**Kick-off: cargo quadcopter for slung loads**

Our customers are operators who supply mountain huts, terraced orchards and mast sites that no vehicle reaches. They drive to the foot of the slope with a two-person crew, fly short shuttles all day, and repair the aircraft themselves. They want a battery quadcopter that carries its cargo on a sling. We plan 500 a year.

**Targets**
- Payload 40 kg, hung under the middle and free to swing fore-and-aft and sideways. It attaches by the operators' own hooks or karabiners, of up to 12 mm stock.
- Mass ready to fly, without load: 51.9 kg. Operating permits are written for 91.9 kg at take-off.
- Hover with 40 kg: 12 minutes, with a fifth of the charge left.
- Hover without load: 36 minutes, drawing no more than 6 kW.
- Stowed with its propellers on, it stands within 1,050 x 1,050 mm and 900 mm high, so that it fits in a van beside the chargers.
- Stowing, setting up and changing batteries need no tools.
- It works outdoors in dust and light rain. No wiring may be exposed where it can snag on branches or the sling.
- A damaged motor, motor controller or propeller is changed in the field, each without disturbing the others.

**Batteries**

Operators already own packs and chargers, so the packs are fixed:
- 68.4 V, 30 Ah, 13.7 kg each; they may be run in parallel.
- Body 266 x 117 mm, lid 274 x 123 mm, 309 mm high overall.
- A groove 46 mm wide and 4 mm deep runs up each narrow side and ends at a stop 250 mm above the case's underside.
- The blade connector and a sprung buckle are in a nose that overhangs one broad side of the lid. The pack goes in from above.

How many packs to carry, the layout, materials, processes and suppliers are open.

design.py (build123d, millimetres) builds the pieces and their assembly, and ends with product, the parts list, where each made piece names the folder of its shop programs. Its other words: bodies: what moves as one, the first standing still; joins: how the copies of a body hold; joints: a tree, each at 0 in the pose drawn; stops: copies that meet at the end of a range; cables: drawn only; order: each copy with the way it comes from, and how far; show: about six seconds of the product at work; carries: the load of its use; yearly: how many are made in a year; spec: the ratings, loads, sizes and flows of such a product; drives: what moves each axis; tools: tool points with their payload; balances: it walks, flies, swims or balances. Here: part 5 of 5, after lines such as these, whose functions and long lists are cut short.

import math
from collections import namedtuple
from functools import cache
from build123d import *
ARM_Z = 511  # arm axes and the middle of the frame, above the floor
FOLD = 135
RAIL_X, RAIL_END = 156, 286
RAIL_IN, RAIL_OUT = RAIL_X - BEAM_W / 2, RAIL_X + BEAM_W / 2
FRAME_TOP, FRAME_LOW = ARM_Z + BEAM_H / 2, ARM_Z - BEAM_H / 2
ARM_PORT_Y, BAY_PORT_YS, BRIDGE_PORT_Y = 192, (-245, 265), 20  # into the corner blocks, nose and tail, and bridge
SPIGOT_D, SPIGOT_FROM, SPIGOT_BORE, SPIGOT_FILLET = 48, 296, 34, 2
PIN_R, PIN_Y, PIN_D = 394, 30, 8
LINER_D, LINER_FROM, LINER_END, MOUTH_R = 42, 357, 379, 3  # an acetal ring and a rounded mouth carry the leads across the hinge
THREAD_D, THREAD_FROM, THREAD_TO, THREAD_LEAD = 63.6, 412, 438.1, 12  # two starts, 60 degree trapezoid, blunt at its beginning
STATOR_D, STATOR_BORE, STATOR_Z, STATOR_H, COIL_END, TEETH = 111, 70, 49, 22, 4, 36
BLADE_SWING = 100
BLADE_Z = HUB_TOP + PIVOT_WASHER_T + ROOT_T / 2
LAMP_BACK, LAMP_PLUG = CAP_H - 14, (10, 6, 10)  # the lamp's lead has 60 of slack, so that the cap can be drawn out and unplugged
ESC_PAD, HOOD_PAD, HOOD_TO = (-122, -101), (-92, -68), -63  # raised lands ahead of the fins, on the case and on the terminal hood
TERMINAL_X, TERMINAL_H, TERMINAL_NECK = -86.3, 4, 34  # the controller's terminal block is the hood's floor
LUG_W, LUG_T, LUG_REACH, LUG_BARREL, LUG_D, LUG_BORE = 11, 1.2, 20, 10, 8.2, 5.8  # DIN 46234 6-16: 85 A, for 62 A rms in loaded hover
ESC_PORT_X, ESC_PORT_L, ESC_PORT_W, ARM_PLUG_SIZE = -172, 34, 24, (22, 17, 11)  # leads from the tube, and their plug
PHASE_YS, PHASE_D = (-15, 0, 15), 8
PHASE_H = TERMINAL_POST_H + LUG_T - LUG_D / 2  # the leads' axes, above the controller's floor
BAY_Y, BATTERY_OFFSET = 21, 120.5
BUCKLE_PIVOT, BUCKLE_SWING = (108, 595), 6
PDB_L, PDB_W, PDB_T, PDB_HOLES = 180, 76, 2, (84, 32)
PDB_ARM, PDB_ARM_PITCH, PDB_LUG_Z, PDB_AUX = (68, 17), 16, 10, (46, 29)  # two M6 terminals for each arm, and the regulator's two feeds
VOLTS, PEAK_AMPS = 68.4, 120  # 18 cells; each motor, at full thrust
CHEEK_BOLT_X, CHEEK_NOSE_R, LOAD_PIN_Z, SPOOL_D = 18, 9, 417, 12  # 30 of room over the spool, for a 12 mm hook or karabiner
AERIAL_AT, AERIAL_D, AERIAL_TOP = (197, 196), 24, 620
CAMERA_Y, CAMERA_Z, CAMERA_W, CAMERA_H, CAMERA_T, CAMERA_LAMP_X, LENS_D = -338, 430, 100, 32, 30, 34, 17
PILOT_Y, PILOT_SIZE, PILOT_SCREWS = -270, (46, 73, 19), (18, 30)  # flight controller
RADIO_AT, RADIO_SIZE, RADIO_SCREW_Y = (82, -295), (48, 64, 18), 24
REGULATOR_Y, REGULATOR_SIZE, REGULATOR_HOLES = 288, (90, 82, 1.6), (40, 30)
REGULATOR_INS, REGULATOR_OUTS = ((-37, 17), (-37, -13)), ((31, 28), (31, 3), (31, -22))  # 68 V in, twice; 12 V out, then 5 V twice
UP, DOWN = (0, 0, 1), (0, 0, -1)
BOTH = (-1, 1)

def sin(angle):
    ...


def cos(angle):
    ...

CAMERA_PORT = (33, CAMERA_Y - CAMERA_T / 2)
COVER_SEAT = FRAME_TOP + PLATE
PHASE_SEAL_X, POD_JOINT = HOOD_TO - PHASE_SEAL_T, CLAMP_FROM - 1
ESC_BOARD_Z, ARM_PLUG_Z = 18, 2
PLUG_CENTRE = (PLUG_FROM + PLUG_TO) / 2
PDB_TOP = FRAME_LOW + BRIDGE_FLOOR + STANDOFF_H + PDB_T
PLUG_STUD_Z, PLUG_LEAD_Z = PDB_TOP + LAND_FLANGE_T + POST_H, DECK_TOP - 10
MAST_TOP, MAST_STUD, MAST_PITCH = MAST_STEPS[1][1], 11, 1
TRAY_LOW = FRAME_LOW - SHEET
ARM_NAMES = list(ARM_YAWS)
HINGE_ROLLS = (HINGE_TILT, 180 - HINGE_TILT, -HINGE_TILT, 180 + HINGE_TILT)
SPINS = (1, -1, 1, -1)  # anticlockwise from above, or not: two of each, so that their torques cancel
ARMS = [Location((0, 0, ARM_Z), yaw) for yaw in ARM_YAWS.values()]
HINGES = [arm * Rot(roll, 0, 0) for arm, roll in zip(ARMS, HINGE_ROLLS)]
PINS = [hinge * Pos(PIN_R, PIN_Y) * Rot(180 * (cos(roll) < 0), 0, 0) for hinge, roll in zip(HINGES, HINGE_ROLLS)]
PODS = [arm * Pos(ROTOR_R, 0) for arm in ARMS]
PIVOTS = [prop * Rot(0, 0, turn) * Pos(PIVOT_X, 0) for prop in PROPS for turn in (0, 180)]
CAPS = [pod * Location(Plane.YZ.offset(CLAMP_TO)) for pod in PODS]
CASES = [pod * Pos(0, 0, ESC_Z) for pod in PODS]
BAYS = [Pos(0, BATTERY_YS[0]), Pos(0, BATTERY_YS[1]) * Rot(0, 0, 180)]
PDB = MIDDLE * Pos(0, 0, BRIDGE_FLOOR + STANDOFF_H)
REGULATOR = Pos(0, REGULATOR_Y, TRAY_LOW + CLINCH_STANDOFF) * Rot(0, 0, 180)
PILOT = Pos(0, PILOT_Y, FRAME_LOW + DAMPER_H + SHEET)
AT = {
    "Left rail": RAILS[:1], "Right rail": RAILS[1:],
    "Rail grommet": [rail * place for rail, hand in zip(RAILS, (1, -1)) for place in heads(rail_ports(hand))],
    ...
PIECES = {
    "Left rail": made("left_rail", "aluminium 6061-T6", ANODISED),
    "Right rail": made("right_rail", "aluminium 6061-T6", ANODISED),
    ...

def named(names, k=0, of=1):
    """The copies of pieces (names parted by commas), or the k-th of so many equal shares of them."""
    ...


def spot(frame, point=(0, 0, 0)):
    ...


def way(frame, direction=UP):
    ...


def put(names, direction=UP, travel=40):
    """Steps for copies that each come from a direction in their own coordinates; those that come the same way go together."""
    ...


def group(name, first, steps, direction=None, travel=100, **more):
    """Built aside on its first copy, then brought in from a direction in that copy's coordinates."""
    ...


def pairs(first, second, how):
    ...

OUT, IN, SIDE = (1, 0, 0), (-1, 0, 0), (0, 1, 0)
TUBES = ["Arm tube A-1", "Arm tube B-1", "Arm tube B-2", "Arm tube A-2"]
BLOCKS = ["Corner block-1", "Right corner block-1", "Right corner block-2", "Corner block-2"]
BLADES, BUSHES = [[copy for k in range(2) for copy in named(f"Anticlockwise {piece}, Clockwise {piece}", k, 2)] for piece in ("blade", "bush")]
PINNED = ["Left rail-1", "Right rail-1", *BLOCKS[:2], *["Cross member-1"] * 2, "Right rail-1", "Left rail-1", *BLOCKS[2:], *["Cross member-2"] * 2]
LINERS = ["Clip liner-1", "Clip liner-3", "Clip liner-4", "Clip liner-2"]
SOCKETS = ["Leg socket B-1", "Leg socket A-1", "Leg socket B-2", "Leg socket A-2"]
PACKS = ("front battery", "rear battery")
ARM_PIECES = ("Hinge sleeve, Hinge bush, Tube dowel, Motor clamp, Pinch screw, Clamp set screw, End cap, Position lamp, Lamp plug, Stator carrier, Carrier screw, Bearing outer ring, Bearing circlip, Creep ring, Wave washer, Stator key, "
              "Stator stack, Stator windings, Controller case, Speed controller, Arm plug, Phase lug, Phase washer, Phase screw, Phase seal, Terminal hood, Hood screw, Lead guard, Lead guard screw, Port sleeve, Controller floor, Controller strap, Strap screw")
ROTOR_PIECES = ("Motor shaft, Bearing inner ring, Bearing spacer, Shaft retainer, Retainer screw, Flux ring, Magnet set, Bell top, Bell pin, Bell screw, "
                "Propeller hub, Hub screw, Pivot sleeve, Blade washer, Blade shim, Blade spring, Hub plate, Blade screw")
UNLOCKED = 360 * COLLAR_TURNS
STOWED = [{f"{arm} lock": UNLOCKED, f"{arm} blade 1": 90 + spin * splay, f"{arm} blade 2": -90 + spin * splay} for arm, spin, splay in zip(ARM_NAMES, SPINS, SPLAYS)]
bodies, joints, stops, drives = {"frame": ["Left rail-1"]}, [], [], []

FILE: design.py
# Glue is retaining compound on hinge bases and stators, as in the lower bearings' pressed seats; epoxy on arm tubes and magnets; and potting round the speed controllers
joins = [*pairs("Stator stack", "Stator carrier", "glue"), *pairs("Stator key", "Stator carrier", "glue"), *pairs("Magnet set", "Flux ring", "glue"), *pairs("Bell top", "Flux ring", "press"),
         *pairs("Position lamp", "End cap", "glue"), *pairs("Lamp plug", "Position lamp", "snap"), *pairs("Speed controller", "Controller case", "glue"), *pairs("Clip liner", "Arm clip", "glue"), *pairs("Bearing circlip", "Stator carrier", "snap"),
         *[[plug, "Load bar-1", "press"] for plug in named("Tube plug")], *pairs("Crossbar pin", "Crossbar end", "press"), *pairs("Nose gasket, Tail gasket", "Nose cover, Tail cover", "glue"),
         *pairs("Socket gasket", "Battery socket", "glue"), *[[copy, "Bridge-1", "glue"] for copy in named("Deck gasket")], *[[copy, "Distribution board-1", "solder"] for copy in named("Terminal bush")],
         *pairs("Tail blank", "Tail cover", "glue"), *[[copy, "Tail tray-1", "press"] for copy in named("Regulator standoff")],
         *[[copy, tray, "press"] for k, tray in enumerate(named("Nose tray, Tail tray")) for copy in named("Latch nut", k, 2)],
         *[[copy, panel, "snap"] for name, panel in (("Access plug", "Bridge-1"), ("Aerial plug", "Rear top plate-1"), ("Damper", "Nose tray-1"), ("Damper", "Controller plate-1")) for copy in named(name)],
         *[[pin, rail, "press"] for k, rail in enumerate(named("Left rail, Right rail")) for pin in named("Block pin", k, 2)],
         *[[pin, seat, "press"] for name in ("Top plate pin", "Tray pin") for pin, seat in zip(named(name), PINNED)],
         *[[socket, flange, "weld"] for socket, flange in zip(SOCKETS, named("Leg flange"))],
         *[[copy, f"Skid-{k + 1}", how] for k in range(2) for name, how in (("Elbow sleeve", "overmould"), ("Skid pad", "glue")) for copy in named(name, k, 2)]]
for k, arm in enumerate(ARM_NAMES):
    n = k + 1
    bodies[f"{arm} arm"] = [TUBES[k], *named(ARM_PIECES, k, 4)]
    bodies[f"{arm} collar"] = named("Lock collar half, Detent spring, Drag ring, Collar screw", k, 4)
    bodies[f"{arm} rotor"] = named(ROTOR_PIECES, k, 4)
    joins += [[f"Hinge base-{n}", BLOCKS[k], "glue"], [TUBES[k], f"Hinge sleeve-{n}", "glue"], [f"Motor clamp-{n}", TUBES[k], "clamp"], [f"Controller strap-{n}", TUBES[k], "clamp"],
              [f"Bearing outer ring-{2 * n - 1}", f"Stator carrier-{n}", "press"],
              *[[copy, f"{seat}-{n}", "press"] for name, seat in (("Hinge bush", "Hinge sleeve"), ("Tube dowel", "Hinge sleeve"), ("Bell pin", "Flux ring")) for copy in named(name, k, 4)]]
    joints += [{"name": f"{arm} fold", "type": "hinge", "on": "frame", "moves": f"{arm} arm", "at": spot(PINS[k]), "axis": way(HINGES[k]), "range": [0, FOLD],
                "after": STOWED[k], "holds_by": [f"Lock collar half-{2 * n}", f"Hinge base-{n}"]},  # when open; the folded arm is held by its clip's liner
               {"name": f"{arm} lock", "type": "screw", "on": f"{arm} arm", "moves": f"{arm} collar", "at": spot(HINGES[k], (THREAD_TO, 0, 0)), "axis": way(HINGES[k], OUT), "pitch": THREAD_LEAD,
                "range": [0, UNLOCKED], "comes_out": True, "holds_by": [f"Detent spring-{2 * n - 1}", f"Hinge sleeve-{n}"]},
               {"name": f"{arm} rotor", "type": "hinge", "on": f"{arm} arm", "moves": f"{arm} rotor", "at": spot(PODS[k], (0, 0, STATOR_Z)), "axis": [0, 0, SPINS[k]]}]
    stops += [{"joint": f"{arm} fold", "at": 0, "between": [f"Hinge sleeve-{n}", f"Hinge base-{n}"]}, {"joint": f"{arm} fold", "at": FOLD, "between": [TUBES[k], LINERS[k]]},
              {"joint": f"{arm} lock", "at": 0, "between": [f"Lock collar half-{2 * n}", f"Hinge base-{n}"]}]
    drives.append({"joint": f"{arm} rotor", "by": [f"Stator stack-{n}", f"Magnet set-{n}"], "rated": 12, "peak": 24, "speed": 18000})  # 0.16 N m/A at 75 and 150 A; 3,000 rpm
    for b in (0, 1):
        name, pivot = f"{arm} blade {b + 1}", 2 * k + b
        bodies[name] = [BLADES[pivot], BUSHES[pivot]]
        joints.append({"name": name, "type": "hinge", "on": f"{arm} rotor", "moves": name, "at": spot(PIVOTS[pivot], (0, 0, BLADE_Z)), "axis": [0, 0, 1], "range": [-BLADE_SWING, BLADE_SWING],
                       "holds_by": [f"Blade shim-{pivot + 1}", BUSHES[pivot]]})
        stops += [{"joint": name, "at": j * BLADE_SWING, "between": [BLADES[pivot], f"Propeller hub-{n}"]} for j in BOTH]
for k, pack in enumerate(PACKS):
    bodies[pack] = named("Battery case, Battery lid", k, 2)
    bodies[f"{pack} buckle"] = named("Battery buckle", k, 2)
    joints += [{"name": pack, "type": "slide", "on": "frame", "moves": pack, "at": spot(BAYS[k], (0, 0, ARM_Z)), "axis": [0, 0, 1], "range": [0, 300], "comes_out": True, "holds_by": "hand",  # its weight seats it, and its buckle keeps it down
                "after": {f"{pack} buckle": BUCKLE_SWING}},
               {"name": f"{pack} buckle", "type": "hinge", "on": pack, "moves": f"{pack} buckle", "at": spot(BAYS[k], (0, *BUCKLE_PIVOT)), "axis": way(BAYS[k], OUT), "range": [0, BUCKLE_SWING],
                "holds_by": [f"Battery buckle-{k + 1}", f"Battery lid-{k + 1}"]}]  # by a spring inside the bought pack, which is not drawn
    stops.append({"joint": pack, "at": 0, "between": [f"Battery case-{k + 1}", f"Battery guide-{2 * k + 1}"]})

# Supply rails
#   68.4 V, 185 A in loaded hover: two packs in parallel, each with its own switch and fuse -> blade sockets -> brass posts and bushes -> distribution board.
#   68.4 V, 46 A a motor in loaded hover and 120 A for seconds: M6 terminals on the board -> 10 mm2 pair through rail, corner, hinge and tube -> plug -> speed controller -> M6 terminals -> three 16 mm2 leads (62 A rms each in hover) -> stator.
#   68.4 V, 0.25 A: two feeds, each fused on the distribution board and each in its own rail -> diodes on the regulator board -> a fuse and a converter for each of three rails:
#     12 V 0.85 A -> radio, and through it the camera; 5 V 0.6 A -> flight controller; 5 V 0.3 A -> satellite receiver, and the flight controller's stand-by input.
#   The plugs latch, and those of different voltages don't fit one another.
# Signals
#   Flight controller -> one CAN and throttle lead to each speed controller, which feeds its arm's position lamp. The motors have no brake or encoder.
#   Packs -> CAN lead -> flight controller. Aerials -> coaxial leads -> receivers. Camera -> radio. The radio disarms the motors; each pack's button cuts its output.
# The lugs and plugs in the frame, and the ties beside each grommet, are not drawn
RED, DARK, GREY = "red rubber", "black rubber", "grey rubber"
POWER_D, POWER_APART, SIGNAL_D, COAX_D, LAMP_LEAD_D = 6.5, 3.5, 3, 2, 1.6  # signal leads have several cores
# The power leads cross the hinge 20 from its pin, so that folding draws 47 out of the tube. They lie there in a loose coil that holds 120
COIL_FROM, COIL_R, COIL_PITCH, COIL_TURNS, CROSSING_Y = 470, 15, 90, 3, PIN_Y - 20
PILOT_TOP, RADIO_TOP = PILOT.position.Z + PILOT_SIZE[2] - 0.6, FRAME_LOW + RADIO_SIZE[2] - 0.6
PILOT_ROWS = [PILOT_Y + j * (PILOT_SIZE[1] / 2 - 10) for j in BOTH]
RADIO_ROWS = [RADIO_AT[1] + j * (RADIO_SIZE[1] / 2 - 10) for j in BOTH]


def at(point, direction, frame=Location(), body="frame"):
    return [body, spot(frame, point), way(frame, direction)]


def cable(d, finish, *through):
    return {"d": d, "finish": finish, "through": list(through)}


def back(stations):
    return [[body, point, [-c for c in direction]] for body, point, direction in reversed(stations)]


def down_the_arm(k, pole):
    """From the corner block's port through hinge and tube to the speed controller's plug: the plus or minus lead, or for pole 0 the signal lead."""
    i, j, arm = math.copysign(1, PODS[k].position.X), math.copysign(1, PODS[k].position.Y), f"{ARM_NAMES[k]} arm"
    side, z, behind = math.copysign(1, cos(HINGE_ROLLS[k])), pole * POWER_APART, 0 if pole else 2 * POWER_APART
    port = at((i * (RAIL_OUT - 1), j * ARM_PORT_Y, ARM_Z + z), (i * 0.85, j * 0.5, 0)) if pole else at((i * (RAIL_OUT - 1), j * (ARM_PORT_Y - 4.5), ARM_Z - 6), (i, 0, 0))
    start, rise = 60 * pole * side if pole else 180, COIL_PITCH / (2 * math.pi * COIL_R)
    coil = [at((COIL_FROM + COIL_PITCH * a / 360, COIL_R * cos(start + a), COIL_R * sin(start + a)), (rise, -sin(start + a), cos(start + a)), HINGES[k], arm) for a in range(0, 360 * COIL_TURNS + 1, 90)]
    return [port, at((SPIGOT_FROM + 4, -side * behind, z), OUT, ARMS[k]), at((LINER_END, CROSSING_Y - behind, z * side), OUT, HINGES[k]),
            at((2 * PIN_R - LINER_END, CROSSING_Y - behind, z * side), OUT, HINGES[k], arm), *coil,
            at((ESC_PORT_X - 30, z, behind - 1), OUT, PODS[k], arm), at((ESC_PORT_X - behind, z, ARM_PLUG_Z), UP, CASES[k], arm)]


def into_the_rail(i, port, z, j):
    """In through a bay's port, and away along the rail toward j."""
    return [at((i * RAIL_IN, port, ARM_Z + z), (i, 0, 0)), at((i * (RAIL_X - 6), port + j * 14, ARM_Z + z), (0, j, 0))]


cables = []
for k, arm in enumerate(ARM_NAMES):
    i, j, body = math.copysign(1, PODS[k].position.X), math.copysign(1, PODS[k].position.Y), f"{arm} arm"
    for finish, pole in ((RED, 1), (DARK, -1)):
        z = pole * POWER_APART
        cables.append(cable(POWER_D, finish, at((i * PDB_ARM[0], j * (PDB_ARM[1] + pole * PDB_ARM_PITCH / 2), PDB_T + PDB_LUG_Z), (i, 0, 0), PDB), at((i * (RAIL_IN - 2), BAY_Y + j * BRIDGE_PORT_Y, ARM_Z + z), (i, 0, 0)),
                            at((i * (RAIL_X + 4), BAY_Y + j * (BRIDGE_PORT_Y + 26), ARM_Z + z), (0, j, 0)), at((i * RAIL_X, j * (ARM_PORT_Y - 36), ARM_Z + z), (0, j, 0)), *down_the_arm(k, pole)))
    along = at((i * (RAIL_X - 6), j * ARM_PORT_Y - 24, ARM_Z - 9), SIDE)
    cables.append(cable(SIGNAL_D, GREY, at((i * 12, PILOT_ROWS[j > 0], PILOT_TOP), UP), at((i * 45, PILOT_ROWS[j > 0], PILOT_TOP + 18), (i, 0, 0)),
                        *into_the_rail(i, BAY_PORT_YS[0], -4, 1), along, *down_the_arm(k, 0)))
    cables += [cable(PHASE_D, DARK, at((TERMINAL_X + LUG_REACH, y, PHASE_H), OUT, CASES[k], body), at((HOOD_TO, y, PHASE_H), OUT, CASES[k], body),
                     at((POD_JOINT, y, STATOR_Z - COIL_END - 2.5), (cos(35), 0, sin(35)), PODS[k], body)) for y in PHASE_YS]
    cables += [cable(LAMP_LEAD_D, finish, at((ESC_PORT_X + 8, y, ARM_PLUG_Z), DOWN, CASES[k], body),
                     at((ESC_PORT_X + 35, y, 0), OUT, PODS[k], body), at((y, 0, LAMP_BACK - LAMP_PLUG[2]), UP, CAPS[k], body)) for finish, y in ((RED, 2), (DARK, -2))]
for (k, bay), z in zip(enumerate(BAYS), (12, 16)):
    stud_y = spot(bay, (0, PLUG_CENTRE, 0))[1]
    cables.append(cable(SIGNAL_D, GREY, at((0, stud_y, PLUG_LEAD_Z), DOWN), at((-14, (stud_y + BAY_Y) / 2, ARM_Z + z - 2), IN), at((-60, BAY_Y - 6, ARM_Z + z - 2), IN),
                        *into_the_rail(-1, BAY_Y - BRIDGE_PORT_Y, 8, -1), at((10 - RAIL_X, -100, ARM_Z + z), (0, -1, 0)), *back(into_the_rail(-1, BAY_PORT_YS[0], 5, 1)),
                        at((-35, PILOT_ROWS[k], PILOT_TOP + 24), OUT), at((0, PILOT_ROWS[k], PILOT_TOP), DOWN)))
for i, (x, y) in zip((1, -1), REGULATOR_INS):
    cables.append(cable(SIGNAL_D, RED, at((i * PDB_AUX[0], BAY_Y + PDB_AUX[1], PDB_TOP), UP), at((i * (PDB_AUX[0] + 30), BAY_Y + BRIDGE_PORT_Y, ARM_Z + 12), (i, 0, 0)), *into_the_rail(i, BAY_Y + BRIDGE_PORT_Y, 8, 1),
                        at((i * (RAIL_X - 10), 150, ARM_Z + 12), SIDE), *back(into_the_rail(i, BAY_PORT_YS[1], 6, -1)), at((i * 28 - x, REGULATOR_Y - y, ARM_Z + 10), (-i, 0, 0)),
                        at((x, y, REGULATOR_SIZE[2]), DOWN, REGULATOR)))
# Regulator's plug, the rail it runs in and its height in the ports, and where it ends
RADIO_12V, SATELLITE_5V = [(radio.position.X, RADIO_ROWS[1], RADIO_TOP) for radio in AT["Radio receiver"] + AT["Satellite receiver"]]
PILOT_5V, STAND_BY_5V = [(i * 12, PILOT_Y, PILOT_TOP + 0.6) for i in (1, -1)]
for plug, i, z, end in ((0, 1, 2, RADIO_12V), (1, 1, -2, PILOT_5V), (2, -1, 2, SATELLITE_5V), (2, -1, -2, STAND_BY_5V)):
    x, y = REGULATOR_OUTS[plug]
    cables.append(cable(SIGNAL_D, RED, at((x, y - 2 + z, REGULATOR_SIZE[2]), UP, REGULATOR), at((i * 28 - x, REGULATOR_Y - y + 2 - z, ARM_Z + z), (i, 0, 0)), *into_the_rail(i, BAY_PORT_YS[1], z, -1),
                        *[at((i * (RAIL_X - 8), along, ARM_Z + 20 + z), (0, -1, 0)) for along in (150, -150)], *back(into_the_rail(i, BAY_PORT_YS[0] + 4, z, 1)),
                        at((end[0] + i * 20, end[1], end[2] + 16), (-i, 0, 0)), at(end, DOWN)))
for i in BOTH:
    x, y = i * AERIAL_AT[0], -AERIAL_AT[1]
    for start, j, radio in ((COVER_SEAT + MAST_TOP - 8, 1, -1), (TRAY_LOW + 8, -1, 1)):
        end = (radio * RADIO_AT[0] + i * 12, RADIO_ROWS[1], RADIO_TOP)
        cables.append(cable(COAX_D, DARK, at((x, y, start), (0, 0, -j)), at((x, y, ARM_Z + j * 19), (0, 0, -j)), at((i * (RAIL_OUT + 6), -ARM_PORT_Y - 5, ARM_Z + j * 6), (-i, 0, 0)),
                            at((i * (RAIL_OUT - 8), -ARM_PORT_Y - 5, ARM_Z + j * 6), (-i, 0, 0)), at((i * RAIL_X, -ARM_PORT_Y - 20, ARM_Z + j * 9), (0, -1, 0)),
                            *back(into_the_rail(i, BAY_PORT_YS[0] - 4, j * 4, 1)),
                            *([at((i * 60, -222, ARM_Z + 14 + 2 * j), (-i, 0, 0)), at((-i * 40, -222, ARM_Z + 14 + 2 * j), (-i, 0, 0))] if i != radio else []), at(end, DOWN)))
cables.append(cable(SIGNAL_D, DARK, at((*CAMERA_PORT, CAMERA_Z + CAMERA_H / 2 + 1), UP), at((*CAMERA_PORT, FRAME_LOW + 12), UP), at((55, -335, RADIO_TOP + 18), OUT), at((RADIO_AT[0], RADIO_ROWS[0], RADIO_TOP), DOWN)))
cables += [cable(SIGNAL_D, GREY, at((i * (RADIO_AT[0] - 12), RADIO_ROWS[0], RADIO_TOP), UP), at((i * 40, -300, PILOT_TOP + 16), (-i, 0.6, 0)), at((i * 12, PILOT_Y - 12, PILOT_TOP + 0.6), DOWN)) for i in BOTH]

ARM_GROMMETS = [copy for k in range(2) for copy in named("Rail grommet", k, 2)[:2]]
order = [{"put": ["Left rail-1"]}, *put("Cross member", UP, 70), *put("Right rail", IN), *put(ARM_GROMMETS, UP, 15), *put("Block pin", UP, 15), *put(BLOCKS, OUT), *put("Corner screw"),
         *group("front top", "Front top plate-1", [*put("Aerial mast"), *put("Mast nut")]), *put("Rear top plate"), *put("Top plate pin", UP, 15), *put("Top plate screw"), *put("Aerial plug"),
         *group("nose floor", "Nose tray-1", [*put(named("Latch nut", 0, 2)), *put("Camera grommet"), *put("Whip aerial", DOWN), *put("Whip nut")], DOWN),
         *group("tail floor", "Tail tray-1", [*put(named("Latch nut", 1, 2)), *put("Regulator standoff", DOWN)], DOWN), *put("Tray pin", UP, 15), *put("Tray screw"),
         *put("Saddle", DOWN), *put("Bridge", UP, 70), *put("Saddle screw"), *put([copy for copy in named("Rail grommet") if copy not in ARM_GROMMETS], UP, 15),
         *put("Standoff", UP, 70), *group("distribution board", "Distribution board-1", put("Terminal bush"), UP, 70), *put("Regulator board", UP, 70), *put("Board screw", UP, 70), *put("Deck gasket"),
         *group("deck", "Deck-1", [*[step for n in (1, 2) for step in group(f"socket {n}", f"Battery socket-{n}", put([f"Socket gasket-{n}"], DOWN))], *put("Socket screw"), *put("Power post")]),
         *put("Deck screw"), *put("Post washer"), *put("Post screw"), *put("Access plug"), *put("Battery guide", UP, 130), *put("Guide screw"),
         *put("Load bar", OUT, 360), *put("Bar bolt", UP, 45), *put("Bar nut, Tube plug"), *put(["Hanger cheek-2"]), *put("Load spool", DOWN), *put(["Hanger cheek-1"], DOWN), *put("Hanger bolt, Load bolt"), *put("Hanger nut, Load nut")]
for k in range(2):
    steps = [*put(named("Leg clamp", k, 2), UP, 220), *put(named("Leg clamp bolt", k, 2), UP, 50), *put(named("Leg clamp nut", k, 2))]
    for n in (2 * k, 2 * k + 1):
        steps += group(f"leg socket {n + 1}", SOCKETS[n], put([f"Leg flange-{n + 1}"], UP if n % 2 else DOWN), UP, 60)
    order += group(f"skid {k + 1}", f"Skid-{k + 1}", [{"put": named("Skid pad", k, 2), "along": f"Skid-{k + 1}"}, *put(named("Elbow sleeve", k, 2), SIDE), *steps, *put(named("Socket bolt", k, 2), UP, 50), *put(named("Socket nut", k, 2))], DOWN)
order += put("Flange screw", UP, 15)
for k, ends in enumerate(((1, 4), (2, 3))):
    steps = [*put([f"Crossbar end-{n}" for n in ends], IN), *put([f"Crossbar pin-{n}" for n in ends])]
    order += group(f"crossbar {k + 1}", f"Crossbar-{k + 1}", steps, UP if way(AT["Crossbar"][k])[2] < 0 else DOWN, 40)
order += [*put("Eye bolt"), *put("Eye nut"), *put("Hinge base", OUT, 70), *put("Root screw", UP, 20), *put("Cable liner", OUT, 110), *put("Base screw", UP, 20)]
for k, arm in enumerate(ARM_NAMES):
    n, share = k + 1, lambda names: named(names, k, 4)
    order += group(f"{arm} arm", f"Hinge sleeve-{n}", [*put(share("Hinge bush")), *put([TUBES[k]], OUT, 70), *put(share("Tube dowel"), UP, 20)], SIDE, 80)
    order += [*put(share("Hinge pin"), UP, 90), *put(share("Hinge washer"), UP, 15), *put(share("Hinge nut"), UP, 15)]
    inside = [{"put": share(name), "from": way(HINGES[k], DOWN), "travel": 40} for name in ("Detent spring", "Drag ring")]
    order += group(f"{arm} collar", f"Lock collar half-{2 * n - 1}", [*inside, *put([f"Lock collar half-{2 * n}"]), *put(share("Collar screw"))], OUT, 660, lead=THREAD_LEAD, at=spot(HINGES[k], (THREAD_TO, 0, 0)))
    order += group(f"{arm} controller", f"Controller case-{n}", [*put(share("Speed controller, Arm plug"), DOWN), *group(f"{arm} controller floor", f"Controller floor-{n}", put(share("Port sleeve")), DOWN)])
    order += [*put(share("Controller strap"), DOWN, 60), *put(share("Strap screw"))]
    # The motor is built on its clamp, and goes on and off the tube whole. The shaft finds its bearings before the magnets reach the stator
    bearings = [{"put": [f"Bearing outer ring-{2 * k + b}", f"Bearing inner ring-{2 * k + b}"], "from": [0, 0, j], "travel": 30} for b, j in ((1, -1), (2, 1))]
    spindle = group(f"{arm} spindle", f"Stator carrier-{n}", [bearings[0], *put(share("Bearing circlip, Shaft retainer"), DOWN, 20), *put(share("Bearing spacer")), *put(share("Wave washer, Creep ring")), bearings[1],
                                                              *put(share("Stator stack, Stator windings")), *put(share("Stator key"))])
    # The bell is balanced on its own shaft to 10 g mm (G6.3), with putty on its ledge, before it goes on
    bell = group(f"{arm} bell", f"Flux ring-{n}", [*put(share("Magnet set")), *put(share("Bell top")), *put(share("Bell pin"), UP, 10), *put(share("Motor shaft"), DOWN, 60), *put(share("Bell screw"))], UP, 60)
    order += group(f"{arm} motor", f"Motor clamp-{n}", [*spindle, *put(share("Carrier screw"), UP, 70), *bell, *put(share("Retainer screw"), UP, 110)], OUT, 110)
    order += [*put(share("Pinch screw")), *group(f"{arm} cap", f"End cap-{n}", put(share("Position lamp")) + put(share("Lamp plug"), DOWN, 15), UP, 30), *put(share("Clamp set screw"), UP, 15)]
order += [*put("Phase seal"), *put("Phase lug"), *put("Phase washer"), *put("Phase screw"), *put("Terminal hood"), *put("Hood screw"), *put("Lead guard", SIDE), *put("Lead guard screw", UP, 15)]
order += [*put("Damper"), *group("flight controller", "Controller plate-1", [*put("Flight controller"), *put(named("Instrument screw")[:4])]),
          *put("Satellite receiver, Radio receiver", UP, 70), *put(named("Instrument screw")[4:8]), *put("Satellite aerial"),
          *group("camera", "Camera bracket-1", [{"put": named("Camera, Camera lens"), "from": [0, -1, 0], "travel": 20}, *put(named("Instrument screw")[8:]),
                                                 *put("Lead channel", (0, -1, 0), 30), *put(named("Bracket screw")[2:], UP, 12), *put(named("Bracket nut")[2:])], DOWN),
          *put(named("Bracket screw")[:2], UP, 12), *put(named("Bracket nut")[:2])]
for k in range(4):
    order += group(f"clip {k + 1}", f"Arm clip-{k + 1}", put([f"Clip liner-{k + 1}"], UP, 25), OUT, 20)
order += [*put("Clip screw", UP, 15),
          *group("nose", "Nose cover-1", put("Nose gasket", DOWN, 80), UP, 150), *group("tail", "Tail cover-1", put("Tail blank", DOWN, 130) + put("Tail gasket", DOWN, 80), UP, 150), *put("Cover screw"), *put("Latch plate"), *put("Latch screw"),
          *[{"put": named("Battery case, Battery lid, Battery buckle", k, 2), "from": [0, 0, 1], "travel": 300} for k in range(2)]]
# Each propeller takes one matched pair, and is balanced whole on a 12 mm mandrel to 14 g mm, by dressing the heavier tip. With the bell's 10 that leaves 0.8 N in empty hover, where the arm rings
for k, arm in enumerate(ARM_NAMES):
    blades = [{"put": [BLADES[n], BUSHES[n]], "from": [0, 0, 1], "travel": 40} for n in (2 * k, 2 * k + 1)]
    top = [step for name in ("Blade shim", "Blade spring", "Hub plate", "Pivot sleeve", "Blade screw") for step in put(named(name, k, 4))]
    order += group(f"{arm} propeller", f"Propeller hub-{k + 1}", [*put(named("Blade washer", k, 4)), *blades, *top], UP, 40)
order += put("Hub screw")


def on_all_arms(joint, value):
    return {f"{arm} {joint}": value for arm in ARM_NAMES}


product = {
    "name": "Cargo quadcopter",
    "yearly": 500,
    "pieces": PIECES,
    "bodies": bodies,
    "joins": joins,
    "joints": joints,
    "stops": stops,
    "drives": drives,
    "tools": [{"on": "Load spool-1", "at": [0, BAY_Y, LOAD_PIN_Z], "payload_kg": 40}],
    "carries": [{"on": ["Load spool-1"], "newtons": 400}],
    "balances": True,
    "cables": cables,
    "order": order,
    "show": [{"move": on_all_arms("rotor", 1800), "seconds": 2.5, "steady": True},
             {"move": {joint: value for arm in STOWED for joint, value in arm.items()}, "seconds": 1.5},
             {"move": on_all_arms("fold", FOLD), "seconds": 2}],
    "spec": {"grams": 51900, "size": [None, None, 670], "volts": VOLTS, "watts": 6000, "run_hours": 0.6},  # empty hover
}
